Subject: New bagless canister vacuum cleaner

Hello,

We sell household appliances and want a mains canister vacuum cleaner for homes, for dry dirt only, without bags. Our customers complain that suction fades long before the dirt is emptied, and that emptying leaves dust on their hands. We plan for 100,000 a year.

It should fit a cupboard shelf: at most 440 mm long, 310 mm wide and 340 mm high with everything stowed, and at most 4.5 kg without the hose. It follows the user by the hose over hard floors and carpet, and is carried upstairs in one hand. People snatch it up, so allow for three times its weight.

We need at least 1.3 litres of gross dirt space, and the user must see how full it is. Releasing and emptying should take no more than 25 N of finger force. Filters must come out without tools. Power and cord stowage are worked by foot.

Supply is 230 V, 50 Hz, at most 2000 W, through a BS 1363 plug on at least 4.5 m of cord. We want 25 L/s of air with the hose open and 18 kPa with it blocked. A blocked hose must not ruin the machine. Rooms reach 30 °C. EN 60335-1 and EN 60335-2-2 apply.

It must take our present 32 mm hose. Its cuff needs a mouth of 46 mm bore with two opposite notches, 24 degrees wide and reaching out to 50.4 mm diameter. It locks in a 75 degree turn to the right.

We are an injection moulder with our own assembly line. Our toolroom builds tools with straight slides, but no collapsing or unscrewing cores.

Regards,
Product management

**Design reasoning**

**What the loads are**

Three cases set most of the sizes. Carrying: 4.5 kg × 9.81 × 3 = 132 N through the handle. Suction: the fan must reach 18 kPa, so a relief valve opens near 21 kPa, and bin, lid and duct must bear that, which is still to be worked out. Heat: at 25 L/s, a motor of 1800 W would warm the air by 1800 / (0.025 × 1.2 × 1005) = 60 K, so the exhaust would reach about 90 °C in a 30 °C room. I take 850 W, which draws 3.7 A at 230 V.

**Keeping the suction while the bin fills**

A plain filter in a box is the simplest bagless cleaner, but all the dust lands on the filter and the suction fades, which is the complaint. A single cyclone throws out the coarse dirt and still sends fine dust to the filter. I use two stages. Air enters a round bin, where a deflector turns it along the wall, and drops the coarse dirt. It then passes 2.2 mm holes in a shroud and enters an inner cone through six tangential nozzles. Their gaps average 6.7 mm by 22 mm, about 880 mm² in all, so 25 L/s moves at 28 m/s. Fine dust falls down a tube inside the bin. A foam pad and a pleated filter catch what remains.

The tightest passage is the finger grid over the fan: 14 openings of 5 × 9.25 mm, about 635 mm². That is 39 m/s at 25 L/s, a velocity pressure of 0.9 kPa, which I accept for the guard.

**Where the bin goes**

An upright bin ahead of the motor would fit the size limits. But its axis would stand at least 130 mm ahead of the motor's (71 mm of bin and 60 mm of motor cover where they come closest), and a handle on the lid would leave the 1.3 kg motor hanging far behind the hand. So the bin leans back 43 degrees until its lid reaches over the motor. The handle then spans from the bin almost to the motor's axis, the hose socket points up towards the user, and the lid's rear outlet meets a short duct down to the fan.

The cord reel stands on edge beside the motor. Laid flat beneath it, its 44.5 mm would lift motor, duct and lid together and make the cleaner about 354 mm high, over the limit. Two 170 mm wheels flank motor and reel, and a 35 mm caster roller with 12 mm of trail carries the nose.

**Holding the bin, and letting it go**

The bin's foot drops into a cradle. At the top, a latch in the handle hooks 4 mm under a keeper in the shell. The hook sits 94 mm below its pin, so 2.5 degrees clear it (94 × tan 2.5° = 4.1 mm), and the handle allows 3.3. The hook's face is level and behind the pin, so the body's weight draws it in. It has 1 mm of slack so that it clicks before the bin is hard home. The seal between lid and duct must follow that slack, so it is a soft 4.4 mm lip and not a pad.

The bottom of the bin is a flap that falls open 100 degrees when a catch is pressed. For the filters, the lid itself is the cap: 20 degrees of turn free its three-lug bayonet, and no screw is undone.

The hose socket is glued to the bin's neck on 1100 mm². 132 N makes only 0.12 MPa there, but the joint depends on clean work, and if it let go while someone lifts the cleaner by its hose on the stairs, the cleaner would fall. So two 2.9 mm screws also hold the socket to bosses on the bin. If one had to bear the 132 N alone, its 2.9 × π × 4.7 = 43 mm² of thread would see 3 MPa.

**Motor, heat and a blocked hose**

I choose a bought 850 W through-flow motor with a thermal cut-out, held between two rubber mounts. Since the suction air cools it, a blocked hose would starve it. A relief poppet in its cover has a spring of about 8.5 N behind a seat of 415 mm², so it opens near 21 kPa and lets housing air in. Exhaust leaves through 24 slots of 5 × 26 mm, then foam and a grille. At the 90 °C of an 1800 W motor it could burn a child at the grille and soften the cord, whose PVC is made for 70 °C. So the motor has 850 W (850 / 30.15 = 28 K, about 58 °C), also because ecodesign rules in Britain and the EU demand less than 900 W. Its curve must still show 25 L/s and, with the hose blocked, more than 21 kPa, or the valve never opens. At 17 L/s the same watts would give 850 / 20.5 = 41 K, about 71 °C. Unless the motor's curve shows fewer watts there, the cord must become a 90 °C type (H05V2V2H2-F), and cord and grille must also be measured with the flow throttled. Chassis, motor cover and grille are PP because the hot air washes them. The upper shell stays out of that stream and can be ABS. Chassis, shell and motor cover are flame-retardant grades.

**Five metres of cord**

The flat 2 × 1.0 mm² cord winds four turns to a layer and reaches into a fifth layer, about 17 turns in all. A bought spiral spring with 23 turns keeps four in hand with the plug home, so the cord ends before the spring is wound solid. A sprung rubber pad keeps the drum from rewinding until one button lifts it off. The other button works a 12 A push-on, push-off switch. Two brass rings and bronze wipers carry the current to the turning drum.

**Making it**

At 100,000 a year nearly everything is injection moulded. Without collapsing cores, hooks need windows beneath or beside them: wheel hub, lid ledges and grille hook all have them. The shroud's holes lie in four panels, each parallel to its slide. The bin is clear PC, tapered so that it leaves a polished core. Handle, lid, buttons and socket are coloured ABS, and the latch is glass-filled PA6. Lip seals and mounts are compression-moulded EPDM, flat gaskets are die-cut sponge, rings and wipers are stamped. Motor, switch, cord with plug, pleated filter, spiral spring, pins, washers and 26 thread-forming screws are bought.

Assembly starts from the chassis: caster, motor between its mounts, motor cover, then the finished reel. The upper shell follows with its switch and gaskets, then buttons, grille and wheels. The bin unit is built apart and latched on last.

**Check against the brief**

- Size: met, 391 × 273 × 309 mm of 440 × 310 × 340, measured from the flap's catch to the parked plug, over the wheel covers, and to the top of the handle.
- Mass: met, 3.9 kg of 4.5.
- Dirt space: met, about 1.5 L gross against 1.3 L (2.42 L inside, less 0.71 L of shroud and 0.17 L of tube). Only about 0.75 L lies below the shroud's skirt, so people should empty it before it looks full.
- Visible fill: partly met. The clear bin alone shows the dirt but not when to stop, so it has a moulded fill line on both sides, 4 mm below the skirt, with about 0.75 − 0.05 = 0.7 L under it. But the bin leans, so loose dirt lies deeper at the back and can reach the skirt sooner. The right height must be found with dust before release; the model has only this first one.
- Finger force: met at the latch, at most 19 N of 25 N at the near end of its pad. The flap's catch needs about 9 N at its spring, plus hook friction to be measured.
- Filters without tools: met, the lid turns off by hand.
- Foot controls: met, by two 42 mm buttons on top. The springs give 9 to 17 N, before switch or brake add theirs.
- Supply: met, 850 W of 2000 W, a BS 1363 plug and 5 m of cord, of which under 0.2 m stays inside (4.5 m needed).
- Hose: mouth met, the socket has the cuff's 46 mm bore, 24 degree notches to 50.4 mm and 75 degree turn. Click and seal also depend on the cuff's lug thickness and spigot diameter, which must be asked of the buyer.
- 25 L/s and 18 kPa: to be tested. The valve allows 21 kPa, but the fan's curve is not known.
- Blocked hose: valve and cut-out are there. Temperatures are to be tested.
- Fading suction and clean hands: to be tested with dust.
- Carrying at 132 N: about 27 MPa in the ABS grip and at most 51 MPa in the latch, against about 40 MPa at yield and, for moist PA6-GF30, 100 MPa at break. The lid's bayonet and the keeper share this load and aren't calculated yet. The wall at the handle's rear foot, when the handle is twisted, must be calculated too, then tried on a first sample.
- Rolling: to be tested. A hard sideways drag on carpet may make a wheel rim brush the body. If so, their 2 mm gap must grow, for which the width has room.
- EN 60335: to be tested.

Two compromises remain. The skirt leaves only 12.5 mm to the bin wall, against 18 mm or more above it, so bulky dirt may lodge there; if the dust test shows it, the skirt must shrink. The sponge gasket at the fan starts at 30% squeeze and will lose part of it by creep, so it needs a warm storage test, and a thicker sponge if it then leaks.

design.py (build123d, millimetres) builds the pieces and their assembly, and ends with product, the parts list, where each made piece names the folder of its shop programs. Its other words: bodies: what moves as one, the first standing still; joins: how the copies of a body hold; joints: a tree, each at 0 in the pose drawn; stops: copies that meet at the end of a range; followers: pushed along until they touch; rolls: how it runs on the floor; springs: their two ends; cables: drawn only; order: each copy with the way it comes from, and how far; show: about six seconds of the product at work; along: threaded on before the wire is fixed; bends: pressed aside as the other moves; in_place: wound, tied or threaded where it sits; yearly: how many are made in a year; spec: the ratings, loads, sizes and flows of such a product; turn: leaves its place by turning. Part 1 of 2:

FILE: design.py
"""Bagless cyclonic canister vacuum cleaner, 230 V, 850 W."""
from functools import cache
from math import cos, radians, sin, tan

from build123d import *


WALL, THIN, DRAFT, PLAY = 2.5, 2, 0.7, 0.25
PIN_D, PIN_TIGHT, PIN_FREE = 3, 2.97, 3.25  # each pin holds by a knurl at one end and is drawn plain
GATE_SINK = 0.5  # where a gate lies in a close gap, a flat sinks its vestige

# Body. Side profiles are (x, z); a third figure is a corner's radius.
WHEEL_R = AXLE_Z = 85
SIDE, FLOOR, NOSE_FLOOR, NOSE_SEAM, LAP = 112, 12, 16.5, 45, 4
INSIDE = FLOOR + WALL
FENDER = [(SIDE, -88, 82, 173), (104, -96, 83, 180), (88, -101, 84, 183), (83, -109, 86, 188)]  # y, front x, rear x, top z
NOSE_PLAN = [(-80, 95), (-260, 61, 52), (-260, -61, 52), (-80, -95)]
NOSE_SIDE = [(-270, 10), (-70, 10), (-70, 92), (-110, 92), (-111, 56, 22), (-184, 56, 20), (-200, 60, 20), (-270, 60)]
SEAM = [(-280, NOSE_SEAM), (-99.5, NOSE_SEAM, 27), (-98, AXLE_Z), (130, AXLE_Z)]
TOWER = [(-66, 105), (76, 105), (75, 134), (58, 177, 50), (-66, 249)]
TOWER_Y, DECK_Z = 61.5, 74
STUB_R, STUB_END, EAR_R = 21.5, 130.6, 30  # hollow stub axles
RIB_Y, CHASSIS_RIB_X, SHELL_RIB_X = 104.5, 25, 15  # ribs on the side walls, behind the axles and clear of the drum
CHASSIS_TIP, SHELL_TIP = [(109.1, 96), (108.95, 108), (107.5, 111)], [(109.6, 115), (109.5, 107), (108, 104)]  # (y, z): the ribs' ends, with a lead-in
BEAM_X, BEAM_H = -75, 35  # a rib from side to side keeps the floor from sagging under the motor, and so the duct gasket squeezed
BAY_X, BAY_Y, BAY_Z = 67.5, (-100, 96), AXLE_Z - WALL  # rear bay for plug and grille
CORD_Y, CORD_Z, CORD_T, CORD_W, PLUG_SWING = -84.5, 42, 4.2, 6.8, 30  # flat cord; its guide faces the middle of the drum
GUIDE_NECK, GUIDE_W = 7.5, 11.5
POSTS = [(x, s * y, z) for x, y, z in ((-228, 45, 46), (-95, 62, 106), (75, 40, 104)) for s in (1, -1)]  # where the shell's bosses stand
PORT = (-40, -20, -22, 22)  # intake, in plan
KEEPER_X, KEEPER_Z, HOOK_BITE, HOOK_SLACK = -12.6, 193, 4, 1
INTAKE_T, INTAKE_GAP, INTAKE_FOOT = 4.4, 2, 0.9  # the intake's lip seal, free and with the bin hard home, and its foot
DUCT_T, DUCT_GAP = 5, 3.5  # a gasket of closed-cell EPDM sponge, free and squeezed
TONGUE, TONGUE_Z = [(-103, 85.1), (-103, 86.5), (-95.3, 89.4), (-94.8, 88)], 52  # in plan; it closes the joint where the nose meets a fender
REST_X, REST_Z = 70, 176

# Buttons
BUTTON_X, BUTTON_Y, BUTTON_R, BUTTON_TOP, STROKE = -4, 79, 21, 205, 7
COLLAR_TOP, COLLAR_FLOOR, BUTTON_UNDER = 192, 178.5, BUTTON_TOP - 2.8
STEM_Z, STEM_GUIDE = 165.5, 13  # the stem ends 2.5 over the brake lever, which is free to wedge
SWITCH_Z, SWITCH_EARS, SWITCH_TRAVEL, PLUNGER_H = 156, 19, 6, 8.3

# Wheels
WHEEL_Y, DOME_R, DOME_TOP, COVER_R, COVER_T, CAP_R, SPOKES = 114, 380, 20, 69.5, 2.8, 16.5, 5
WINDOW = [(36.4, -6.9), (58, -15.5), (61.8, 0, 55), (58, 15.5), (36.4, 6.9)]
CATCH_Z, BARB, HUB_LIP = 5, 0.8, SIDE - WALL - 0.35 - WHEEL_Y  # the hooks of cover and hub
CASTER_X, TRAIL, ROLLER_R, CASTER_SEAT, CASTER_TOP = -217, 12, 17.5, 39.5, 50.5

# Motor
MOTOR_Y, FAN_R, FAN_TOP, TAIL_Z, TAIL = 8, 55, 138, 20, (18, 14)
BELL_R, BELL_TOP, BELL_WALL, HOOD_Y, HOOD_LAP = 63, 154, 2.2, 48, AXLE_Z + 0.1
BELL_SCREWS = [(-BELL_R - 5, MOTOR_Y), (52, MOTOR_Y + HOOD_Y + 5), (52, MOTOR_Y - HOOD_Y - 5)]
VALVE_X, VALVE_R, VALVE_STEM, VALVE_LIFT = 22, 11, 18, 4
BAY = Pos(BAY_X, 0, CORD_Z) * Rot(0, DRAFT, 0)  # the bay's back wall
GUIDE = Plane(BAY * Pos(0, CORD_Y) * Plane.YZ.location)
PLUG = BAY * Pos(2.3 + 10 * sin(radians(PLUG_SWING)), CORD_Y) * Rot(0, 0, PLUG_SWING)
GRILLE = Plane(BAY * Pos(0, MOTOR_Y, 5.5) * Plane.YZ.location)
GRILLE_W, GRILLE_H, GRILLE_D, GRILLE_HOOK, GRILLE_BARB, GRILLE_CLIP = 58, 33, 12, 53, 1.1, 64

# Cord reel, in its own frame: z runs outward along the axle.
REEL = Plane((-4, -60, 82), (1, 0, 0), (0, -1, 0))
REEL_R, HUB_R, WEB_Z, REEL_END, CASSETTE_Z, SPINDLE_R = 65, 36, 7, 42, 25, 6
REEL_FOOT, REEL_REAR, REEL_GROOVE, REEL_SCREWS = INSIDE - REEL.origin.Z, 68, -20, (-54, 36)
REEL_PLATE = REEL.origin.Y + WALL / 2
REEL_HOLES = [(REEL.origin.X + x, REEL_PLATE) for x in REEL_SCREWS]
RINGS, RING_T, TAB_W, TAB_L = {"inner": (14, 19, 12.4), "outer": (23, 28, 29.6)}, 0.8, 4.8, 11  # radii: inside, outside, tabs
TAB_BARB = (0.4, 3.1, 4.6)  # height, shoulder, end of the ramp
CORE_Z, CLAMP_X, CLAMP_Y, CLAMP_SPAN, CLAMP_GAP = 15, -2, -22, 7, 3.3
CLAMP_Z, CLAMP_SCREWS = CORE_Z + CLAMP_GAP / 2, [(CLAMP_X, CLAMP_Y + s * CLAMP_SPAN) for s in (1, -1)]
HORN_R, HORN_ANGLE = 12, -18  # the bend over which the cord leaves the hub, and where it meets the hub's face
WIPER_T, WIPER_R, WIPER_SCREW, WIPER_FREE = 0.5, 1, -40, 7  # its tail is a 4.8 x 0.5 push-on tab (IEC 61210); its arm is bent 7 degrees further than it sits
WIPER_PATH = [(-46, -10), (-46, WIPER_T / 2), (-34, WIPER_T / 2), (-9, 2.6), (0, 6.1), (3, 4.8)]
WIPER_Y = (16.5, -25.5)
PIVOT, SHOE, SHOE_R, LEVER_END, ARM_Y, SHELF = (-38, 79), (-40, 58.3), 6, 23, 81, (-20, 67.5, 8)

# Bin unit, in its own frame: z is the bin's axis, z = 0 the lid's lower edge, x points to the rear.
LEAN = 43
BIN = Location((-107.5, 0, 219.5), (0, LEAN, 0))
UPRIGHT = Plane(BIN.inverse() * Plane.XZ.location)  # takes the product's (x, z)
GASKET_T, SQUEEZE = 2.4, 0.8  # self-adhesive, closed-cell EPDM sponge
RIM, FOOT, RIM_R, FOOT_R, BIN_WALL = -WALL - GASKET_T + SQUEEZE, -162, 75.5, 64, 2.2
FLAP_TOP, FLAP_BOTTOM, FLAP_R = FOOT - GASKET_T + SQUEEZE, -189, 44
LUG_R = 2 * PIN_D  # round the pins of hinge and catch
HINGE, HINGE_W, HINGE_PIN = (70, -160), 14, 45
CATCH_PIN, CATCH_W, CATCH_SPRING, CATCH_SEAT = (-72, -145), 6, -122, -67.4
LIP_R, LIP_Z, RAKE = FOOT_R + 1.3, FLAP_TOP - 3, 20  # lip and hook are raked, so that their load passes through the catch's pin
INLET = Plane((0, 0, -42), (0, 1, 0), (-1, 0, 0))
NECK_R, NECK_END, MOUTH, CUFF_TURN = 25.2, 94, 104, 75
SOCKET_SEAT, SOCKET_SCREWS = 73, [(s * 35.5, 0) for s in (1, -1)]  # on the inlet's plane
LUGS, LUG_ARC, LUG_TIP, LID_TURN = (83, 180, 277), 14, RIM_R + 1.5, 20  # the lid's bayonet
SHROUD_R, SKIRT_R, SKIRT_Z, TUBE_R, TUBE_END = 54, 45, -98, 26, FLAP_BOTTOM + BIN_WALL + 2.5
FILL_Z = SKIRT_Z - 14  # the fill line, 4 below the skirt's edge
HOLE_D, HOLE_PITCH, HOLE_ARC, HOLE_ROWS, HOLE_COLUMNS = 2.2, 4.7, 6.5, 12, 13
TRAY_R, TRAY_Z, VANE_Z, FINDER_Z, FILTER_R, FILTER_H, FOAM_T = SHROUD_R - THIN - 0.2, -35, -57, -71, 48, 14, 8
CONE_R, NOZZLES, NOZZLE_R, NOZZLE_ARC = 31, 6, 60, 37
PLATE_TOP, PLATE_UNDER, GROOVE_Z, SEAL_LIPS, LIP_PRESS = 3, 0.8, -1.4, {"lid": 74.6, "filter": 46.8}, 0.7
STUDS, STUD_D, STUD_IN, STUD_BARB = 6, 2, 3.8, 0.5  # the lip seals' pull-through studs, and how far they stand inside the lip
LID_R, LID_BACK, LID_SLOPE, LID_CREASE, LID_CROWN = 78, 80.5, 18, 40.5, 5
OUTLET, POCKET_X, POCKET_Z = (11.5, 40.5, 22), 61, 47.5
HANDLE_W = 15.3
GRIP_OUT = [(-164, 275.5), (-108, 314.3, 65), (-3.5, 285.3, 22), (-3.5, 205)]
GRIP_IN = [(-150, 271), (-107, 300.5, 45), (-18.5, 275.5, 9), (-18.5, 205)]
GRIP = Location((-33, 286), -15.5)  # the latch pin, and the slope of the grip
FRONT_SCREW, REAR_SCREWS = (-67.3, 0, 14.5), [(65, y, POCKET_Z - WALL) for y in (9.7, -9.7)]
FOOT_TOP, LATCH_W, LATCH_SPRING, THUMB_W, THUMB_UNDER, GRIP_FLOOR = 26.5, 5, -51, 7.5, 4, -3.95

SUB, CUT = Mode.SUBTRACT, Mode.INTERSECT


def outline(points):
    """A face through (x, y) or (x, y, corner radius)."""
    face = Face(Wire.make_polygon([p[:2] for p in points]))
    for x, y, *radius in points:
        if any(radius):
            face = face.fillet_2d(radius[0], [face.vertices().sort_by_distance((x, y))[0]])
    return face


def inset(points, t):
    """The same polygon, each side moved inward by t."""
    v = [Vector(p[:2]) for p in points]
    hand = 1 if sum(a.cross(b).Z for a, b in zip(v, v[1:] + v[:1])) > 0 else -1
    moved = []
    for p, before, at, after in zip(points, v[-1:] + v, v, v[1:] + v[:1]):
        a, b = (at - before).normalized(), (after - at).normalized()
        q = at + Vector(0, 0, hand).cross(a + b) * t / (1 + a.dot(b))
        moved.append((q.X, q.Y, *[r - t * (1 if a.cross(b).Z * hand > 0 else -1) for r in p[2:]]))
    return moved


def oblong(x0, x1, y0, y1, r=0):
    return [(x0, y0, r), (x1, y0, r), (x1, y1, r), (x0, y1, r)]


def skin(*faces):
    return Solid.make_loft([f.outer_wire() for f in faces], ruled=True)


def prism(points, z0, z1, draft=0, on=Plane.XY):
    """The outline drawn from z0 to z1, narrowing by the draft."""
    if not draft:
        return Solid.extrude(on * Pos(0, 0, z0) * outline(points), on.z_dir * (z1 - z0))
    t = abs(z1 - z0) * tan(radians(draft))
    far = inset([p if p[-1] or len(p) < 3 else p[:2] for p in points], t)
    return skin(on * Pos(0, 0, z0) * outline(points), on * Pos(0, 0, z1) * outline(far))


def slab(points, half, mid=0, on=Plane.XY):
    """The outline drawn both ways from a parting line at mid."""
    return prism(points, mid, mid + half, DRAFT, on).fuse(prism(points, mid, mid - half, DRAFT, on))


def turned(points, arc=360, on=Plane.XY):
    """A profile (r, z) revolved about z; a sector is centred on x."""
    solid = Solid.revolve(Plane.XZ * outline(points), arc, Axis.Z)
    return on.location * Rot(0, 0, -arc / 2 if arc < 360 else 0) * solid


def peg(d, z0, z1, at=(0, 0), draft=DRAFT, on=Plane.XY):
    """A round from z0, where it is d across, narrowing toward z1."""
    r = d / 2 - abs(z1 - z0) * tan(radians(draft))
    return on.location * Pos(*at[:2]) * Solid.revolve(Plane.XZ * outline([(0, z0), (d / 2, z0), (r, z1), (0, z1)]), 360, Axis.Z)


def rod(d, z0, z1, at=(0, 0), on=Plane.XY):
    return peg(d, z0, z1, at, 0, on)


def pilot(screw, z0, z1, at=(0, 0), on=Plane.XY):
    """The cored hole for a thread-forming screw that enters at z0."""
    return peg(0.82 * screw, z0, z1, at, 0.5, on)


def across(rows, lean):
    """A body through side sections (y, face), mirrored about y = 0; they lean inward above the axle."""
    stand = lambda y, f: Pos(0, y, AXLE_Z) * Rot(lean if y > 0 else -lean, 0, 0) * Pos(0, 0, -AXLE_Z) * Plane.XZ.location * f
    return skin(*[stand(y, f) for y, f in rows], *[stand(-y, f) for y, f in rows[::-1]])


def fender(t):
    """The fender's rows, t inside its skin."""
    moves = [(t, 0.6 * t)] + [(0.55 * t, t)] * 3
    return [(y - dy, a + dr, b - dr, top - dr) for (y, a, b, top), (dy, dr) in zip(FENDER, moves)]


def bin_r(z):
    return RIM_R + (FOOT_R - RIM_R) * (z - RIM) / (FOOT - RIM)


def shroud_r(z):
    return SHROUD_R + (SKIRT_R - SHROUD_R) * (z - RIM) / (SKIRT_Z - RIM)


def polar(r, angle):
    return r * cos(radians(angle)), r * sin(radians(angle))


# ---- Body

@cache
def chassis_hull(t):
    """The chassis as a solid, t inside its skin."""
    def section(y, front, rear):
        heel = rear - y / 7.5 + t / 6, FLOOR + t
        with BuildSketch() as s:
            with BuildLine():
                Polyline((rear, AXLE_Z), (rear + 0.5, 130), (front - 0.5, 130), (front + 1, 34))
                RadiusArc((front + 1, 34), (front + 24, FLOOR + t), -26)
                Line((front + 24, FLOOR + t), heel)
                RadiusArc(heel, (rear, AXLE_Z), -290)
            make_face()
        return s.face()
    nose = ((NOSE_FLOOR + t, 4 + t / 2), (NOSE_FLOOR + 4 + t / 2, 0.3 + t), (129, t - 1.1))
    with BuildPart() as p:
        add(across([(y, section(y, a, b)) for y, a, b, _ in fender(t)], -DRAFT))
        add(skin(*[Pos(0, 0, z) * outline(inset(NOSE_PLAN, d)) for z, d in nose]))
        add(prism(oblong(BAY_X - CORD_Z * tan(radians(DRAFT)) - t, 130, BAY_Y[0] - t, BAY_Y[1] + t), 0, BAY_Z + t, DRAFT), mode=SUB)
        add(peg(2 * (TRAIL + ROLLER_R + 3.5 + t), 0, CASTER_SEAT + t, (CASTER_X, 0), 2), mode=SUB)
    return p.part


def side_ribs(x, root, z0, tip):
    """Two ribs on each side wall, from their root at z0, and their tips, which lap inside the wall across the seam."""
    ribs = [prism(oblong(a - root / 2, a + root / 2, s * RIB_Y, s * SIDE), z0, tip[-1][1], 0.5) for a in (x, -x) for s in (1, -1)]
    between = prism([*tip, *[(-y, z) for y, z in tip[::-1]]], -EAR_R, EAR_R, on=Plane.YZ)
    return ribs, [rib & between for rib in ribs]


def make_chassis():
    ribs, tips = side_ribs(CHASSIS_RIB_X, 2.8, INSIDE, CHASSIS_TIP)
    beam = prism(oblong(BEAM_X - 0.9, BEAM_X + 0.9, -SIDE, SIDE), FLOOR, INSIDE + BEAM_H, 0.5)
    with BuildPart() as p:
        add(chassis_hull(0))
        add(chassis_hull(WALL), mode=SUB)
        add([rib & chassis_hull(WALL / 2) for rib in (*ribs, beam)])
        above = prism([*SEAM, (130, 140), (-280, 140)], -130, 130, on=Plane.XZ)
        add(above.cut(rod(2 * EAR_R, -130, 130, (0, AXLE_Z), Plane.XZ)), mode=SUB)
        add(tips)  # the shell's wall keeps the axles from tilting outward
        for s in (1, -1):
            add(peg(2 * (STUB_R + WALL), s * (SIDE - 1), s * STUB_END, (0, AXLE_Z), on=Plane.XZ))
            add(peg(2 * STUB_R, s * (SIDE - 5), s * (STUB_END + 1), (0, AXLE_Z), -0.5, Plane.XZ), mode=SUB)
        for x, y, z1 in POSTS:
            add(peg(11.6, z1, FLOOR, (x, y), -DRAFT) & chassis_hull(WALL / 2))
            add(peg(7.6, z1 - WALL, 0, (x, y), -DRAFT), mode=SUB)
            add(rod(3.9, z1 - 4, z1, (x, y)), mode=SUB)
        add(peg(14, CASTER_TOP, CASTER_SEAT + 1, (CASTER_X, 0), -DRAFT))
        add(peg(9 + 2 * PLAY, CASTER_SEAT, CASTER_TOP, (CASTER_X, 0)), mode=SUB)
        # Seat of the motor's lower mount
        seat = oblong(-TAIL[0] - 6, TAIL[0] + 6, MOTOR_Y - TAIL[1] - 6, MOTOR_Y + TAIL[1] + 6, 4)
        add(prism(inset(seat, -1.8), INSIDE, INSIDE + 8, DRAFT))
        add(prism(seat, INSIDE, INSIDE + 8, -DRAFT), mode=SUB)
        # A rib on the floor and two on the bay's wall lap inside the motor cover; two more take the edge of the reel's bracket
        lap = (bell_hull(BELL_WALL + 0.7) - bell_hull(BELL_WALL + 2.3) - lead_notch(5)) & prism(oblong(-70, BELL_R, -70, 70), INSIDE, INSIDE + 3)
        add(Pos(0, MOTOR_Y) * lap)
        for s in (1, -1):
            for y, wide, top, draft in ((MOTOR_Y + s * (HOOD_Y - BELL_WALL - 1.85), 3, BAY_Z + 2, DRAFT), (REEL_PLATE + s * (WALL + 0.15), 2.4, REEL.origin.Z + REEL_GROOVE, 0.5)):
                add(prism(oblong(BAY_X - 7.5, BAY_X - 0.8, y - wide / 2, y + wide / 2), INSIDE, top, draft))
        add([rod(3.9, FLOOR - 1, INSIDE + 1, at) for at in BELL_SCREWS + REEL_HOLES], mode=SUB)
        # Exhaust slots, whose bars keep fingers from the motor; slots for the grille's hook and clip; the cord guide's slot, open to the seam
        with Locations(GRILLE), GridLocations(6.8, 28, 12, 2):
            add(prism(oblong(-2.5, 2.5, -13, 13), -5, 2), mode=SUB)
        add([prism(slot, -5, 2, on=GRILLE) for slot in (oblong(-GRILLE_HOOK, 3 - GRILLE_HOOK, -4.3, 4.3), oblong(GRILLE_CLIP - 0.1, GRILLE_CLIP + 3.4, -3.3, 3.3))], mode=SUB)
        add(prism(oblong(GRILLE_W + 0.15, GRILLE_W + 1.9, -20, 20), -1, 2.5, DRAFT, GRILLE))  # keeps the grille on its barbs
        neck = GUIDE_NECK + 0.2
        add([prism([(-neck, -neck, neck - 0.1), (neck, -neck, neck - 0.1), (neck, 50), (-neck, 50)], -5, 2, on=GUIDE), prism(oblong(-GUIDE_W - 0.2, GUIDE_W + 0.2, 30, 50), 0, 30, on=GUIDE)], mode=SUB)
    return p.part


def lid_plan(t):
    a = radians(72)
    corners = inset([(LID_R * cos(a), LID_R * sin(a)), (67, 60), (LID_BACK, 32), (LID_BACK, -32), (67, -60), (LID_R * cos(a), -LID_R * sin(a))], t)[1:5]
    x, y = (LID_R - t) * cos(a), (LID_R - t) * sin(a)
    with BuildSketch() as s:
        with BuildLine():
            Polyline((x, y), *corners, (x, -y))
            ThreePointArc((x, -y), (t - LID_R, 0), (x, y))
        make_face()
    return s.face()


def lid_wall(t, z0, z1):
    return skin(*[Pos(0, 0, z) * lid_plan(t + z * tan(radians(1.5))) for z in (z0, z1)])


@cache
def cradle(t):
    """The room that the bin unit needs, grown by t. The hinge pin's ends drop into slots, so that the foot can't swing out when it is carried."""
    tub = [(-40, FLAP_BOTTOM - 0.3), (FLAP_R + 0.3, FLAP_BOTTOM - 0.3), (FOOT_R + 3.6, FLAP_TOP - 3), (RIM_R + 2, -14), (RIM_R + 5.5, -11), (RIM_R + 5.5, -1), (-40, -1)]
    with BuildPart() as p:
        add(turned([(max(r, 0), z) for r, z in inset(tub, -t)]).moved(Rot(0, 0, 180)))
        add(lid_wall(-INTAKE_GAP - t, -3.9 - t, 110))
    x, _, z = (BIN * Pos(HINGE[0], 0, HINGE[1])).position
    pockets = [oblong(x - a, x + b, -y, y) for a, b, y in ((9, 11, HINGE_W + 3.4), (1.8, 2.4, HINGE_PIN / 2 + 0.6))]
    return (BIN * p.part).fuse(*[prism(inset(pocket, -t), z - LUG_R - t, 80, -1) for pocket in pockets])


@cache
def shell_hull(t):
    """The upper shell as a solid, t inside its skin; a room runs on past the lower edge."""
    def arch(front, rear, top):
        crown = Edge.make_spline([((front + rear) / 2 - (rear - front) / 2 * cos(radians(a)), AXLE_Z + (top - AXLE_Z) * sin(radians(a))) for a in range(0, 181, 10)])
        return Face(Wire([crown, *Wire.make_polygon([(rear, AXLE_Z), (rear + 0.5, 60), (front - 0.5, 60), (front, AXLE_Z)], close=False).edges()]))

    step = WALL + PLAY + t
    with BuildPart() as nose:
        add(prism(inset(NOSE_PLAN, step), 30, 95, DRAFT))
        add(prism(inset(NOSE_SIDE, t), -110, 110, on=Plane.XZ), mode=CUT)
    with BuildPart() as p:
        add(across([(y, arch(a, b, top)) for y, a, b, top in fender(t)], DRAFT))
        if not t:
            split(bisect_by=Plane.XY.offset(AXLE_Z))
        add(nose.part)
        deck = ((32, 8.5 + t), (55 - t / 2, 9 + t), (DECK_Z - t, 23 + t / 2))
        add(skin(*[Pos(0, 0, z) * outline(inset([(x + (20 if x > -90 else 0), *rest) for x, *rest in NOSE_PLAN], d)) for z, d in deck]))
        saddle = [(-186, 40), (-80, 40), (-80, 104), (-120, 94), (-182, 82)]
        add(across([(51 - t, outline(inset(saddle, t + 3))), (46 - t / 2, outline(inset(saddle, t)))], 8))
        add(across([(TOWER_Y - t, outline(inset(TOWER, t + 4.5))), (46 - t / 3, outline(inset(TOWER, t)))], 3))
        add(cradle(t), mode=SUB)
    return p.part


UNDER_SHELL = [(-280, 0), (130, 0), (130, AXLE_Z), (-101.5, AXLE_Z), (-103, NOSE_SEAM - LAP), (-280, NOSE_SEAM - LAP)]
COLLARS = [(BUTTON_X, s * BUTTON_Y) for s in (-1, 1)]


def latch_window():
    return prism(oblong(KEEPER_X, KEEPER_X + 10.8, -LATCH_W - 0.6, LATCH_W + 0.6), KEEPER_Z - 1, 220, -1)

def make_shell():
    x0, x1, y0, y1 = PORT
    pitch, mid_wall, collar_d = (y1 - y0 + THIN) / 4, shell_hull(WALL / 2), 2 * BUTTON_R + 6.2
    bosses = POSTS + [(BUTTON_X + s * SWITCH_EARS, BUTTON_Y, SWITCH_Z) for s in (1, -1)]
    under = prism(UNDER_SHELL, -130, 130, on=Plane.XZ)
    ribs, tips = side_ribs(SHELL_RIB_X, 2.3, COLLAR_FLOOR, SHELL_TIP)
    with BuildPart() as within:  # screw bosses, button wells, intake duct, the latch's keeper and a fork that steadies the reel
        add([peg(7.4, z, min(z + 45, COLLAR_FLOOR - 1), (x, y), -0.5) for x, y, z in bosses])
        add([peg(collar_d - 0.8, COLLAR_FLOOR - WALL, COLLAR_TOP, at, -DRAFT) for at in COLLARS])
        add(prism(inset(oblong(*PORT, 5), -THIN), BELL_TOP + DUCT_GAP, 200, -DRAFT))
        add(prism(oblong(x1 + 1, KEEPER_X + 1, -9, 9), KEEPER_Z, 203, -1))
        add(prism(oblong(-25, -23, REEL_PLATE - 7, REEL_PLATE + 7), 164.5, 215, -DRAFT) - prism(oblong(-27, -21, REEL_PLATE - 1.7, REEL_PLATE + 1.7), 164.5, 169.4, 3))
        add(mid_wall, mode=CUT)
    with BuildPart() as without:  # button collars and the wand rest
        add([peg(collar_d, COLLAR_TOP, COLLAR_FLOOR - WALL, at, -1) for at in COLLARS])
        for s in (1, -1):
            add(prism([(50, s * 12), (REST_X - 2.4, s * 12), (REST_X - 2.4, s * 6), (REST_X, s * 6), (REST_X, s * 14.4), (50, s * 14.4)], REST_Z, 145, -DRAFT))
        add(mid_wall, mode=SUB)
    with BuildPart() as well:
        add(turned([(0, COLLAR_FLOOR - 3), (4.1, COLLAR_FLOOR - 3), (4.25, COLLAR_FLOOR + STEM_GUIDE), (6.2, COLLAR_FLOOR + STEM_GUIDE), (6.4, COLLAR_FLOOR),
                    (BUTTON_R + 0.5, COLLAR_FLOOR), (BUTTON_R + 0.8, BUTTON_TOP), (0, BUTTON_TOP)]))
        with PolarLocations(0, 2, 90):
            add(turned(oblong(BUTTON_R - 3.2, BUTTON_R + 0.3, COLLAR_FLOOR - 3, COLLAR_FLOOR), 23))
    with BuildPart() as p:
        add(shell_hull(0))
        add(shell_hull(WALL), mode=SUB)
        add([rib & mid_wall for rib in ribs])
        add([under, rod(2 * (EAR_R + PLAY), -130, 130, (0, AXLE_Z), Plane.XZ)], mode=SUB)
        add(tips)  # they keep the axles from tilting inward
        add([within.part, without.part])
        for s in (1, -1):  # tongues lap inside the chassis
            tongue = prism([(x, s * y) for x, y in TONGUE], TONGUE_Z, 120, -0.5)
            add([tongue & mid_wall, tongue & under])
        add([*[Pos(*at) * well.part for at in COLLARS], *[pilot(3.5, z, min(z + 45, COLLAR_FLOOR - WALL), (x, y)) & shell_hull(WALL) for x, y, z in bosses], latch_window(),
             *[prism(oblong(x0, x1, y0 + k * pitch, y0 + (k + 1) * pitch - THIN, 3), BELL_TOP, 200, -0.5) for k in range(4)]], mode=SUB)
    return p.part


def make_button():
    under, skirt, z = BUTTON_UNDER, COLLAR_FLOOR + STROKE, COLLAR_FLOOR - WALL
    with BuildPart() as p:
        add(turned([(0, BUTTON_TOP - 0.9), (9, BUTTON_TOP - 0.9, 50), (BUTTON_R - 5.5, BUTTON_TOP), (BUTTON_R - 3.5, BUTTON_TOP, 2), (BUTTON_R - 0.3, BUTTON_TOP - 3.2, 2), (BUTTON_R, skirt),
                    (BUTTON_R - THIN, skirt), (BUTTON_R - THIN - 0.3, under - 2), (BUTTON_R - 4.4, under), (0, under)]))
        add(peg(7.6, STEM_Z, under, draft=-0.5))  # stem and hooks
        add(peg(4.6, STEM_Z, under, draft=0.5), mode=SUB)
        r = BUTTON_R
        with PolarLocations(0, 2, 90):
            add(turned([(r, skirt), (r + 0.1, z), (r + 1.1, z), (r + 1.1, z - 0.8), (r - 0.2, z - 4), (r - 1.1, z - 4), (r - 1.4, skirt)], 20))
    return p.part


def dome_z(r):
    """Height of the wheel's spherical face."""
    return DOME_TOP - DOME_R + (DOME_R ** 2 - r ** 2) ** 0.5


def dome(r0, r1, under, over):
    """A ring of that face, between two heights over it."""
    with BuildPart() as p:
        with BuildSketch(Plane.XZ):
            with BuildLine():
                low, high = [Spline(*[(r, dome_z(r) + h) for r in (r0, (r0 + r1) / 2, end)]) for h, end in ((under, r1), (over, r1 - 0.15))]
                Line(low @ 0, high @ 0)
                Line(low @ 1, high @ 1)
            make_face()
        revolve(axis=Axis.Z)
    return p.part


def make_wheel():
    lip, hub, root = HUB_LIP, STUB_R - PLAY, dome_z(STUB_R) - 1.5
    with BuildPart() as p:
        add(dome(CAP_R - 1, COVER_R + 1.5, -WALL, 0))
        add(turned([(WHEEL_R - WALL, 0), (WHEEL_R - 0.2, 0), (WHEEL_R, 0.5), (WHEEL_R - 0.25, 17, 9), (COVER_R + 0.25, 17, 1), (COVER_R + 0.2, 13), (COVER_R + 0.3, CATCH_Z),
                    (COVER_R + 2.2, CATCH_Z), (COVER_R + 2.8, 14.5), (WHEEL_R - WALL - 0.25, 14.5, 6.5)]))
        add(turned([(0, DOME_TOP + 1.8), (CAP_R - 0.2, DOME_TOP + 1.8, 1), (CAP_R, DOME_TOP - 3), (CAP_R - 2.2, DOME_TOP - 3), (CAP_R - 2.4, DOME_TOP - 0.7), (0, DOME_TOP - 0.7)]))
        # Hub with three snap hooks, slots for the cover's hooks, ribs
        with PolarLocations(0, 3):
            add(turned([(hub - 1.6, -3), (hub, -3), (hub + 0.2, root), (hub - 1.9, root)], 80).moved(Rot(0, 0, 60)))
            add(turned([(hub - 2.2, root), (hub - 1.5, lip - 4), (hub - 0.4, lip - 4), (hub + 1, lip - 0.8), (hub + 1, lip), (hub, lip), (hub - 0.3, root)], 40)
                & prism(oblong(0, 40, -5, 5), root, lip - 4, DRAFT))
            add(turned(oblong(hub - 0.3, hub + 3, 15, 21), 32), mode=SUB)
        with PolarLocations(0, 4, 45):
            add(turned(oblong(COVER_R - 2.8, COVER_R + 0.2, 10, 16), 9), mode=SUB)
        with PolarLocations(0, 8, 22.5):
            add(prism(oblong(STUB_R + 5, COVER_R + 1, -0.55, 0.55), 8, 20, -DRAFT) & turned([(20, 0), (72, 0), (72, dome_z(72) - 1), (20, DOME_TOP - 0.7)]))
    return p.part


def make_wheel_cover():
    top = DOME_TOP + COVER_T
    at_window = Plane((0, 0, DOME_TOP + 3), z_dir=(sin(radians(7.3)), 0, cos(radians(7.3))), x_dir=(cos(radians(7.3)), 0, -sin(radians(7.3))))
    with BuildPart() as p:
        add(dome(CAP_R, COVER_R, 0, COVER_T))
        add(prism(oblong(COVER_R - GATE_SINK, COVER_R + 2, -15, 15), dome_z(COVER_R), top, -3), mode=SUB)  # gate flat
        add(turned([(0, 15), (CAP_R + 0.3, 15), (CAP_R + 0.3, DOME_TOP + 0.6), (CAP_R + 3.3, top + 0.6), (0, top + 0.6)]), mode=SUB)
        with PolarLocations(0, SPOKES):
            add(skin(*[at_window * Pos(0, 0, z) * outline(inset(WINDOW, d)) for z, d in ((-2, 0.1), (0.7, 0), (4.5, -4.4))]), mode=SUB)
        flute = oblong(24, 51, -5.5, 5.5, 2)
        with PolarLocations(0, SPOKES, 180 / SPOKES):
            add(prism(flute, 0, 3, -50, Plane(Pos(0, 0, top + 3.4) * Rot(0, 9.2, 0))), mode=SUB)
        r = COVER_R
        with PolarLocations(0, 4, 45):
            add(turned([(r - 1.5, 14.6), (r - 1.2, CATCH_Z - 3), (r - 0.3, CATCH_Z - 3), (r + 0.3 + BARB, CATCH_Z - 0.7), (r + 0.3 + BARB, CATCH_Z - 0.1),
                        (r + 0.16, CATCH_Z - 0.1), (r + 0.04, 14.6)], 7))
    return p.part


def make_caster_fork():
    under = CASTER_SEAT - WALL - 0.8
    with BuildPart() as p:
        add(rod(56, under, under + WALL))
        add(rod(12.5, under, CASTER_SEAT))  # only this collar bears the load
        add(peg(9, CASTER_SEAT, CASTER_TOP + 0.3))
        add(pilot(3.5, CASTER_TOP + 0.3, under), mode=SUB)
        cheek = [(-8, under), (TRAIL - 4, ROLLER_R - 5, 4), (TRAIL + 5, ROLLER_R - 5, 4), (24, under)]
        for s in (1, -1):
            add(prism(cheek, -12, 12, on=Plane.XZ) & prism(oblong(-20, 30, s * 7, s * 10.2), under, 0, DRAFT))
        add(rod(PIN_TIGHT, -12, 12, (TRAIL, ROLLER_R), Plane.XZ), mode=SUB)
    return p.part


def make_caster_roller():
    half = [(PIN_FREE / 2 + 0.07, 7), (3.7, 7), (3.9, 1.2), (ROLLER_R - 2.6, 1.2), (ROLLER_R - 2.4, 6.5), (ROLLER_R - 0.4, 6.5, 1)]
    with BuildPart() as p:
        add(turned([*half, (ROLLER_R, 0), *[(r, -z, *c) for r, z, *c in half[::-1]], (PIN_FREE / 2, 0)]))
    return p.part


# ---- Motor, its mounts and the exhaust

MOTOR_TABS = [(x, 32, 36) for x in (-6, 6)]


def make_motor():
    with BuildPart() as p:
        add(turned([(0, 44), (42, 44, 4), (42, 104), (FAN_R, 104), (FAN_R, FAN_TOP, 3), (19, FAN_TOP), (19, FAN_TOP - 3), (FAN_R - 3, FAN_TOP - 3),
                    (FAN_R - 3, 108), (38, 108), (38, 48), (29, 48), (29, 112), (44, 112), (44, 128), (0, 128)]))
        add(prism(oblong(-TAIL[0], TAIL[0], -TAIL[1], TAIL[1], 3), TAIL_Z, 44))
        add(rod(12, -38, 38, (0, 36), Plane.YZ))  # brush holders
        with PolarLocations(0, 4):
            add(turned([(36, 49), (44, 49), (44, 66), (36, 66)], 50), mode=SUB)
        for x, y, z in MOTOR_TABS:
            add(prism(oblong(x - TAB_W / 2, x + TAB_W / 2, y - 0.4, y + 0.4), z, 44))
    return p.part


def make_lower_mount():
    pocket = oblong(-TAIL[0], TAIL[0], -TAIL[1], TAIL[1], 3)
    with BuildPart() as p:
        add(prism(oblong(-TAIL[0] - 6, TAIL[0] + 6, -TAIL[1] - 6, TAIL[1] + 6, 4), INSIDE, 30, DRAFT))
        add(prism(pocket, TAIL_Z + 0.7, 30), mode=SUB)
    return p.part


def make_upper_mount():
    bore = FAN_R - 1.1  # drawn unstretched; on the fan, its bead seals in the motor cover
    with BuildPart() as p:
        add(turned([(48, FAN_TOP), (bore, FAN_TOP, 3), (bore, FAN_TOP - 12), (bore + 4.3, FAN_TOP - 12), (bore + 4.2, FAN_TOP - 10.5),
                    (bore + 3.3, FAN_TOP - 9), (bore + 3.1, FAN_TOP + 4, 1), (48, FAN_TOP + 4)]))
    return p.part


def bell_hull(t):
    shoulder = FAN_TOP + 3.3 + BELL_WALL
    with BuildPart() as p:
        add(turned([(0, INSIDE - t), (BELL_R - t, INSIDE - t), (FAN_R + 5.5 - t, shoulder - t), (53 - t, shoulder - t), (52.7 - t, BELL_TOP - t), (0, BELL_TOP - t)]))
        add(prism(oblong(0, BAY_X + 1.7 + t, t - HOOD_Y, HOOD_Y - t), INSIDE, HOOD_LAP + BELL_WALL - t, DRAFT))
    return p.part


def lead_notch(high=2.6):
    """The motor's two leads fill it."""
    return prism(oblong(-2.7, 2.7, 50, 70), INSIDE, INSIDE + high, 3)


def beyond_hood():
    """The hood's sides end at the bay's wall; its roof laps over the bay's."""
    return prism(oblong(BAY_X - WALL - 0.55, 100, -70, 70), INSIDE, HOOD_LAP, DRAFT)


def make_motor_cover():
    x0, x1, y0, y1 = PORT
    under, pitch, mid = BELL_TOP - BELL_WALL, (y1 - y0 + 1.5) / 7, (x0 + x1) / 2
    bars = [y0 - MOTOR_Y - 0.75 + k * pitch for k in range(8)]
    with BuildPart() as p:
        add(bell_hull(0))
        for x in (-12, 5, 39):  # ribs against the suction
            half = (52 ** 2 - x ** 2) ** 0.5
            add(prism(oblong(x - 0.8, x + 0.8, -half, half), BELL_TOP, BELL_TOP + 18, 0.5))
        for (x, y), way in zip(BELL_SCREWS, (0, -90, 90)):
            with Locations(Pos(x, y - MOTOR_Y) * Rot(0, 0, way)):
                add([peg(7.6, INSIDE, INSIDE + 12), prism(oblong(2, 6.5, -1.2, 1.2), INSIDE, INSIDE + 11, DRAFT)])
                add(pilot(3.5, INSIDE, INSIDE + 12), mode=SUB)
        add(bell_hull(BELL_WALL), mode=SUB)
        # The intake's grid guards the fan, and stands on ribs
        add([prism(oblong(-60, -8, bars[k] - 0.7, bars[k] + 0.7), under, under - 6, DRAFT) & rod(103, under - 6, under) for k in (0, 2, 5, 7)])
        add([prism(oblong(a, b, y + 0.75, y + pitch - 0.75, 1), under, BELL_TOP) for y in bars[:-1] for a, b in ((x0, mid - 0.75), (mid + 0.75, x1))], mode=SUB)
        with Locations((VALVE_X, 0)):  # guide and ports of the relief valve
            add(peg(10, BELL_TOP, BELL_TOP + VALVE_STEM - VALVE_LIFT, draft=0.5))
            add(peg(7.4, under, BELL_TOP + VALVE_STEM, draft=0.5), mode=SUB)
            with PolarLocations(0, 3):
                add(turned(oblong(6.5, VALVE_R, under, BELL_TOP), 96), mode=SUB)
        add([lead_notch(), beyond_hood()], mode=SUB)
    return p.part


def make_poppet():
    """The relief valve: from 21 kPa it lets cooling air from the housing into the fan."""
    seat, top = BELL_TOP - BELL_WALL, BELL_TOP + VALVE_STEM
    with BuildPart() as p:
        add(turned([(0, seat - 2.6), (VALVE_R + 1.8, seat - 2.6), (VALVE_R + 1.7, seat), (VALVE_R + 0.5, seat), (VALVE_R + 0.3, seat - 0.6), (0, seat - 0.6)]))
        add(peg(7, seat - 0.6, top, draft=0.5))
        add(pilot(3.5, top, seat - 0.6), mode=SUB)
    return p.part


def make_duct_gasket():
    with BuildPart() as p:
        add(prism(inset(oblong(*PORT, 4), -6), 0, DUCT_T))
        add(prism(oblong(*PORT, 4), 0, DUCT_T), mode=SUB)
    return p.part


def make_intake_gasket():
    """Its foot is glued on the shell. The thin lip follows the bin through the latch's slack, and points outward, so that suction shuts it; drawn unbent."""
    hole, root = oblong(-OUTLET[2], OUTLET[2], OUTLET[0], OUTLET[1], 3), INTAKE_T - INTAKE_FOOT
    with BuildPart() as p:
        add([prism(inset(hole, -4.5), root, INTAKE_T), prism(inset(hole, -1.2), root, 0, -45)])
        add([prism(hole, root, INTAKE_T), prism(hole, root, 0, -45)], mode=SUB)
    return p.part


def make_grille():
    """A finger on the clip's tail rocks its barb clear; the grille then swings off the hook at its other end."""
    frame, h, c = oblong(-GRILLE_W, GRILLE_W, -GRILLE_H, GRILLE_H, 5), GRILLE_HOOK - 0.1, GRILLE_CLIP
    hook = [(h - 1.9, GRILLE_D - THIN), (h - 1.4, -WALL - 3), (h - 0.4, -WALL - 3), (h + GRILLE_BARB, -WALL - 0.7), (h + GRILLE_BARB, -WALL - 0.1), (h, -WALL - 0.1), (h - 0.2, GRILLE_D - THIN)]
    barb = [(c, 0.5), (c - 0.05, -WALL - 0.1), (c - 0.8, -WALL - 0.1), (c - 0.8, -WALL - 0.7), (c + 0.4, -WALL - 3), (c + 1.6, -WALL - 3), (c + THIN, 0.5)]
    with BuildPart() as p:
        add(prism(frame, 0, GRILLE_D, 1))
        add([prism(oblong(GRILLE_W - 1, c + 1, s * 3.6, s * 7.8), 5, 6.2) for s in (1, -1)])
        add(prism(inset(frame, THIN), 0, GRILLE_D - THIN, 1), mode=SUB)
        with GridLocations(46, 6.4, 2, 9):
            add(prism(oblong(-21.5, 21.5, -2.1, 2.1, 1), GRILLE_D - 3, GRILLE_D), mode=SUB)
        with Locations(Rot(0, 0, 180)):
            add(prism(hook, -4, 4, on=Plane.XZ))
            add(prism(oblong(h - 0.2, h + 2, -4.5, 4.5), GRILLE_D - THIN, GRILLE_D), mode=SUB)
        add(prism(oblong(c, c + THIN, -8, 8), 0.5, GRILLE_D + 7, DRAFT))
        add(prism(barb, -3, 3, on=Plane.XZ))
    return p.part


def make_exhaust_foam():
    with BuildPart() as p:
        add(prism(oblong(THIN - GRILLE_HOOK, GRILLE_W - THIN, THIN - GRILLE_H, GRILLE_H - THIN, 2), 0, GRILLE_D - THIN))
    return p.part


# ---- Cord reel

def make_reel_bracket():
    x, y, z = SHELF
    with BuildPart() as p:
        add(prism([(-62, REEL_FOOT), (REEL_REAR, REEL_FOOT), (REEL_REAR, REEL_GROOVE + 4, 1), (22, 30, 12), (-12, 87, 5), (-46, 87, 6), (-62, -20, 20)], -WALL, 0))
        add(prism(oblong(REEL_REAR - 5, REEL_REAR - 0.5, REEL_GROOVE - 8, REEL_GROOVE), -WALL - 0.35, 0.35))  # fills the top of the chassis's groove
        add(prism(oblong(-53.8, -52.2, -50, 36), -WALL, -WALL - 8, DRAFT))
        with Locations([Rot(0, 0, a) for a in (-20, -70, 180)]):
            add(prism(oblong(0, 56, -0.8, 0.8), 0, 3.5, DRAFT))
        add(peg(18, 0, WEB_Z - 0.5))
        add(peg(2 * SPINDLE_R, WEB_Z - 0.5, CASSETTE_Z, draft=0.5))
        add(peg(9.4, CASSETTE_Z, REEL_END + 0.3, draft=0.5) & prism(oblong(-6, 6, -3.6, 3.6), CASSETTE_Z, REEL_END + 1, 0.5))
        add(turned([(0, -WALL), (6.6, -WALL), (6.4, 4), (3.7, 4), (3.4, CASSETTE_Z - 2.5), (0, CASSETTE_Z - 2.5)]), mode=SUB)
        add(pilot(3.5, REEL_END + 0.3, CASSETTE_Z - 3), mode=SUB)
        add(peg(8, 0, LEVER_END + 0.3, PIVOT, 0.5))
        add(pilot(3.5, LEVER_END + 0.3, -1, PIVOT), mode=SUB)
        add(prism([(x - 6, y - 2.2), (x + 6, y - 2.2), (x + 6, y + 3), (x + 4, y + 3), (x + 4, y), (x - 4, y), (x - 4, y + 3), (x - 6, y + 3)], 0, z + 5, 0.5))
        for y in WIPER_Y:
            add(peg(5.4, -WALL, -7, (WIPER_SCREW, y)))
            add(pilot(2.2, 0, -7, (WIPER_SCREW, y)), mode=SUB)
            add(prism(oblong(WIPER_PATH[0][0] - 0.6, WIPER_PATH[0][0] + 1.4, y - TAB_W / 2 - 0.2, y + TAB_W / 2 + 0.2), -WALL, 0), mode=SUB)
        for x in REEL_SCREWS:
            add(rod(7.4, -REEL_FOOT, -REEL_FOOT - 13, (x, -WALL / 2), Plane.XZ))
            add(pilot(3.5, -REEL_FOOT, -REEL_FOOT - 12, (x, -WALL / 2), Plane.XZ), mode=SUB)
    return p.part


def cord_entry():
    """The slot in the hub, through which the cord runs along a chord and over the horn."""
    x, y = polar(HUB_R - HORN_R, HORN_ANGLE)
    return prism(oblong(x - 2, HUB_R + 1, CLAMP_Y - 3, polar(HUB_R, HORN_ANGLE)[1] - 1), CORE_Z - 4, CORE_Z + 4) - rod(2 * HORN_R, 0, REEL_END, (x, y))


def make_drum():
    r = SPINDLE_R + PLAY
    with BuildPart() as p:
        add(turned([(r, WEB_Z - 0.3), (r + 2.2, WEB_Z - 0.3), (r + 2.2, WEB_Z), (REEL_R - 2.1, WEB_Z), (REEL_R - 2, 3), (REEL_R, 3), (REEL_R, WEB_Z + 1.8), (HUB_R, WEB_Z + 2.2),
                    (HUB_R, REEL_END - 2.2), (REEL_R, REEL_END - 1.8), (REEL_R, REEL_END), (HUB_R - 1.9, REEL_END), (HUB_R - 2.2, WEB_Z + 2.2),
                    (r + 2.1, WEB_Z + 2.2), (r + 1.8, CASSETTE_Z - 0.2), (r - 0.16, CASSETTE_Z - 0.2)]))
        with PolarLocations(0, 3, 60):  # keys for the spring's case
            add(prism(oblong(HUB_R - 5, HUB_R - 1, -1, 1), WEB_Z + 1, REEL_END, 0.5))
        add(prism(oblong(CLAMP_X - 0.8, CLAMP_X + 0.8, CLAMP_Y - CLAMP_SPAN, CLAMP_Y + CLAMP_SPAN), WEB_Z + 1, CLAMP_Z - CLAMP_GAP, DRAFT))  # saddle of the cord clamp
        for at in CLAMP_SCREWS:
            add(peg(6, CLAMP_Z, WEB_Z + 1, at, -DRAFT))
            add(pilot(2.9, CLAMP_Z, WEB_Z + 1.8, at), mode=SUB)
        horn = turned([(HORN_R - THIN, WEB_Z + 1), (HORN_R, WEB_Z + 1), (HORN_R, CORE_Z + 4), (HORN_R - 1.8, CORE_Z + 4)], 66)
        add(Pos(*polar(HUB_R - HORN_R, HORN_ANGLE)) * Rot(0, 0, -57) * horn)
        add(cord_entry(), mode=SUB)
        for _, _, tabs in RINGS.values():
            with PolarLocations(tabs, 3, 90):
                add(prism(oblong(-RING_T / 2 - 0.05, RING_T / 2 + 0.05, -TAB_W / 2, TAB_W / 2), WEB_Z - 1, WEB_Z + 3), mode=SUB)
    return p.part


def make_cord_clamp():
    with BuildPart() as p:
        add(prism(oblong(-3.8, 3.8, -CLAMP_SPAN - 3.8, CLAMP_SPAN + 3.8, 3), 0, WALL))
        add([rod(3.3, 0, WALL, (0, y)) for y in (CLAMP_SPAN, -CLAMP_SPAN)], mode=SUB)
    return p.part

def make_cord_guide():
    """Threaded on the cord, it drops into the chassis's slot and closes it; the shell traps it. Its eye is rounded both ways and stops the plug."""
    front, back, top = 2.3, -WALL - 2.3, AXLE_Z - CORD_Z
    with BuildPart() as p:
        add(prism([(-GUIDE_W, -GUIDE_W, 9), (GUIDE_W, -GUIDE_W, 9), (GUIDE_W, top), (-GUIDE_W, top)], 0.15, front))
        add(prism(oblong(-GUIDE_W, GUIDE_W, top - WALL, top), front, 16.5, 0.5))
        add([rod(2 * GUIDE_NECK, back, front), rod(2 * GUIDE_NECK + 6, back, -WALL - 0.15)])
        add(turned([(0, back - 1), (9, back - 1), (9, back), (4.5, back, 3.4), (4.5, front, 3.4), (9, front), (9, front + 1), (0, front + 1)]), mode=SUB)
    return p.part


def make_cassette():
    with BuildPart() as p:
        add(turned([(8.1, CASSETTE_Z), (HUB_R - 2.3, CASSETTE_Z), (HUB_R - 2.3, REEL_END), (8.1, REEL_END), (8.1, REEL_END - 1), (10.1, REEL_END - 1), (10.1, CASSETTE_Z + 1), (8.1, CASSETTE_Z + 1)]))
        with PolarLocations(0, 3, 60):
            add(prism(oblong(HUB_R - 5.1, HUB_R, -1, 1), CASSETTE_Z, REEL_END), mode=SUB)
    return p.part


def make_arbor():
    with BuildPart() as p:
        add(rod(16, CASSETTE_Z, REEL_END + 0.3))
        add(rod(20, CASSETTE_Z + 1.1, REEL_END - 1.1))
        add(rod(9.5, CASSETTE_Z, REEL_END + 1) & prism(oblong(-6, 6, -3.65, 3.65), CASSETTE_Z, REEL_END + 1), mode=SUB)
    return p.part


def strip(path, t, r, width):
    """Sheet of thickness t along a middle line (x, z), bent to the inside radius r."""
    with BuildPart() as p:
        with BuildSketch(Plane.XZ):
            with BuildLine():
                FilletPolyline(path, radius=r + t / 2)
            trace(line_width=t)
        extrude(amount=width / 2, both=True)
    return p.part


def slip_ring(inside, outside, tabs):
    """Its three barbed tabs snap through the drum; one takes a core of the cord."""
    root, half, (barb, z0, z1) = inside + 1 if tabs < inside else outside - 1, TAB_W / 2, TAB_BARB
    with BuildPart() as p:
        add(rod(2 * outside, 0, RING_T))
        add(rod(2 * inside, 0, RING_T), mode=SUB)
        with PolarLocations(0, 3, 90):
            add(strip([(root, RING_T / 2), (tabs, RING_T / 2), (tabs, TAB_L)], RING_T, RING_T, TAB_W))
            add(prism([(-half - barb, z0), (half + barb, z0), (half, z1), (-half, z1)], tabs - RING_T / 2, tabs + RING_T / 2, on=Plane.YZ))
    return p.part


def make_inner_ring():
    return slip_ring(*RINGS["inner"])


def make_outer_ring():
    return slip_ring(*RINGS["outer"])


def make_wiper():
    with BuildPart() as p:
        add(strip(WIPER_PATH, WIPER_T, WIPER_R, TAB_W))
        add(rod(2.4, -1, 1, (WIPER_SCREW, 0)), mode=SUB)
    return p.part


def make_brake_lever():
    (px, py), (sx, sy), (x, _, z) = PIVOT, SHOE, SHELF
    with BuildPart() as p:
        add(peg(13, 0.3, LEVER_END, PIVOT, 0.5))
        add(prism(oblong(px, 6, ARM_Y - 3.4, ARM_Y), 0.3, LEVER_END, 0.5))
        add(prism([(px - 5, py), (sx - 4, sy - 3.6, 3), (sx + 4, sy - 3.6, 3), (px + 5, py)], 0.3, 2.7))
        add(peg(6.1, 0.3, 10, SHOE) & prism(oblong(sx - 2.45, sx + 2.45, sy - 4, sy + 4), 0.3, 10, 0.5))  # its flats keep the pad from rolling
        add(peg(2.5, 10, 2, SHOE), mode=SUB)
        add(peg(4.4, 2 - ARM_Y, 5.4 - ARM_Y, (x, z), 5, Plane.XZ))
        add(peg(8 + 2 * PLAY, 0.3, LEVER_END, PIVOT, 0.5), mode=SUB)
    return p.part


def make_brake_pad():
    with BuildPart() as p:
        add(rod(2 * SHOE_R, 0, 7))
        add(rod(5.6, 0, 7) & prism(oblong(-2.2, 2.2, -4, 4), 0, 7), mode=SUB)
    return p.part


def make_cord():
    with BuildPart() as p:  # 5 m in four and a half layers of four turns, drawn as one ring
        add(turned(oblong(HUB_R, HUB_R + 4.5 * CORD_T, WEB_Z + 4, WEB_Z + 4 + 4 * CORD_W, CORD_T / 2)))
    return p.part


def make_plug():
    """BS 1363; the cord enters at the origin."""
    with BuildPart() as p:
        add(prism([(0, -24, 9), (22, -24, 12), (44, -11, 8), (44, 11, 8), (22, 24, 12), (0, 24, 9)], -10, 9, 10, on=Plane.XZ))
        for x, z, w, h, length in ((34.2, 0, 4, 2, 22.7), (12, 11.1, 2, 3.2, 17.7), (12, -11.1, 2, 3.2, 17.7)):
            add(prism(oblong(x - w, x + w, z - h, z + h), -10, -10 - length, on=Plane.XZ))
    return p.part


def make_switch():
    with BuildPart() as p:
        add(prism(oblong(-13, 13, -7, 7, 1), -16, 0))
        add(prism(oblong(-SWITCH_EARS - 5, SWITCH_EARS + 5, -5, 5, 3), -2, 0))
        add(rod(6.7, -8, 0), mode=SUB)
        for s in (1, -1):
            add(rod(3.9, -2, 0, (s * SWITCH_EARS, 0)), mode=SUB)
            add(prism(oblong(s * 8 - 0.4, s * 8 + 0.4, -TAB_W / 2, TAB_W / 2), -24, -16))
    return p.part


def make_plunger():
    with BuildPart() as p:
        add(rod(6.6, SWITCH_TRAVEL - 8, PLUNGER_H))
    return p.part


# ---- Bin unit

def bin_cone(t=0):
    return turned([(0, RIM), (RIM_R - t, RIM), (FOOT_R - t, FOOT), (0, FOOT)])


def fork_gap(half, x0, x1):
    """The room between the two ribs of the catch or the two lugs of the hinge."""
    return prism(oblong(-half - 0.45, half + 0.45, -170, -100), x0, x1, DRAFT, Plane.YZ)


def inlet_bore():
    return peg(2 * (NECK_R - THIN), NECK_END, 50, on=INLET)


def make_bin():
    (hx, hz), (cx, cz), ribs, lugs = HINGE, CATCH_PIN, CATCH_W + 2.9, HINGE_W + 2.9
    with BuildPart() as p:
        add(prism([(1 - bin_r(-104), -104), (cx - 2.5, -112, 4), (cx - 4.5, cz - 4.5, 4), (1 - FOOT_R, -158)], -ribs, ribs, on=Plane.XZ))
        add(rod(2 * LUG_R, -ribs - 1.1, ribs + 1.1, CATCH_PIN, Plane.XZ))
        add(prism([(FOOT_R - 3, FOOT), (hx, hz - 2), (hx + 3, hz + 4), (FOOT_R - 3, hz + 18)], -lugs, lugs, on=Plane.XZ))
        add(rod(2 * LUG_R, -lugs, lugs, HINGE, Plane.XZ) - prism(oblong(0, FOOT_R + 1.6, -20, 20), FOOT - 9, FOOT))
        add([fork_gap(HINGE_W, 80, 50), fork_gap(CATCH_W, -80, -50)], mode=SUB)
        add(bin_cone())
        for s in (1, -1):  # pads that stop the open flap
            add(prism(oblong(s * 7, s * (HINGE_W + 1), hz + 2, hz + 7), FOOT_R - 3, FOOT_R + 0.6, on=Plane.YZ))
        r = bin_r(FILL_Z)  # the fill line is a step that runs out into the taper, so it leaves the mould freely
        add([Rot(0, 0, a) * turned([(r - 1, FILL_Z), (r + 0.4, FILL_Z), (r + 0.5, FILL_Z + 8), (r - 1, FILL_Z + 8)], 120) for a in (100, -100)])
        add(rod(2 * NECK_R, 50, NECK_END, on=INLET))
        add([peg(6.8, 50, SOCKET_SEAT, at, on=INLET) for at in SOCKET_SCREWS])  # bosses for the hose socket's screws
        add([pilot(2.9, SOCKET_SEAT, SOCKET_SEAT - 8, at, INLET) for at in SOCKET_SCREWS], mode=SUB)
        add(prism(oblong(-CATCH_W - 1, CATCH_W + 1, CATCH_SPRING - 3.5, CATCH_SPRING + 3.5), CATCH_SEAT + 2, CATCH_SEAT, on=Plane.YZ))
        add(peg(3.8, CATCH_SEAT, CATCH_SEAT - 1.2, (0, CATCH_SPRING), 3, Plane.YZ))
        ramp = Rot(0, 0, LUG_ARC / 2) * prism([(-7, RIM - 2.6), (1.5, RIM - 2.6), (1.5, RIM - 1.2)], RIM_R - 3, RIM_R + 3, on=Plane.YZ)
        for a in LUGS:  # bayonet lugs, each with a ramp at one end and a stop at the other
            add(Rot(0, 0, a) * (turned([(RIM_R - 1, RIM), (LUG_TIP, RIM), (LUG_TIP, RIM - 2.3), (RIM_R - 1, RIM - 2.5)], LUG_ARC + 1) - ramp))
            add(Rot(0, 0, a - LUG_ARC / 2 - 1.2) * turned(oblong(RIM_R - 1, LUG_TIP, RIM - 4.4, RIM), 2))
        add(prism(oblong(-10, 10, LUG_TIP - GATE_SINK, LUG_TIP + 1), RIM - 3, RIM), mode=SUB)  # gate flat on the first lug's ramp
        add(turned([(0, RIM), (RIM_R - 1.6, RIM), (RIM_R - 1.7, RIM - THIN), (RIM_R - 3.1, RIM - THIN), (FOOT_R - BIN_WALL, FOOT), (0, FOOT)]), mode=SUB)
        add(prism(oblong(RIM_R - 4.6, RIM_R, -1.4, 1.4), -32, RIM, 0.5) & bin_cone(1))  # key for the shroud
        add(inlet_bore(), mode=SUB)
        for at in (HINGE, CATCH_PIN):
            add(rod(PIN_TIGHT, -20, 20, at, Plane.XZ), mode=SUB)
    return p.part
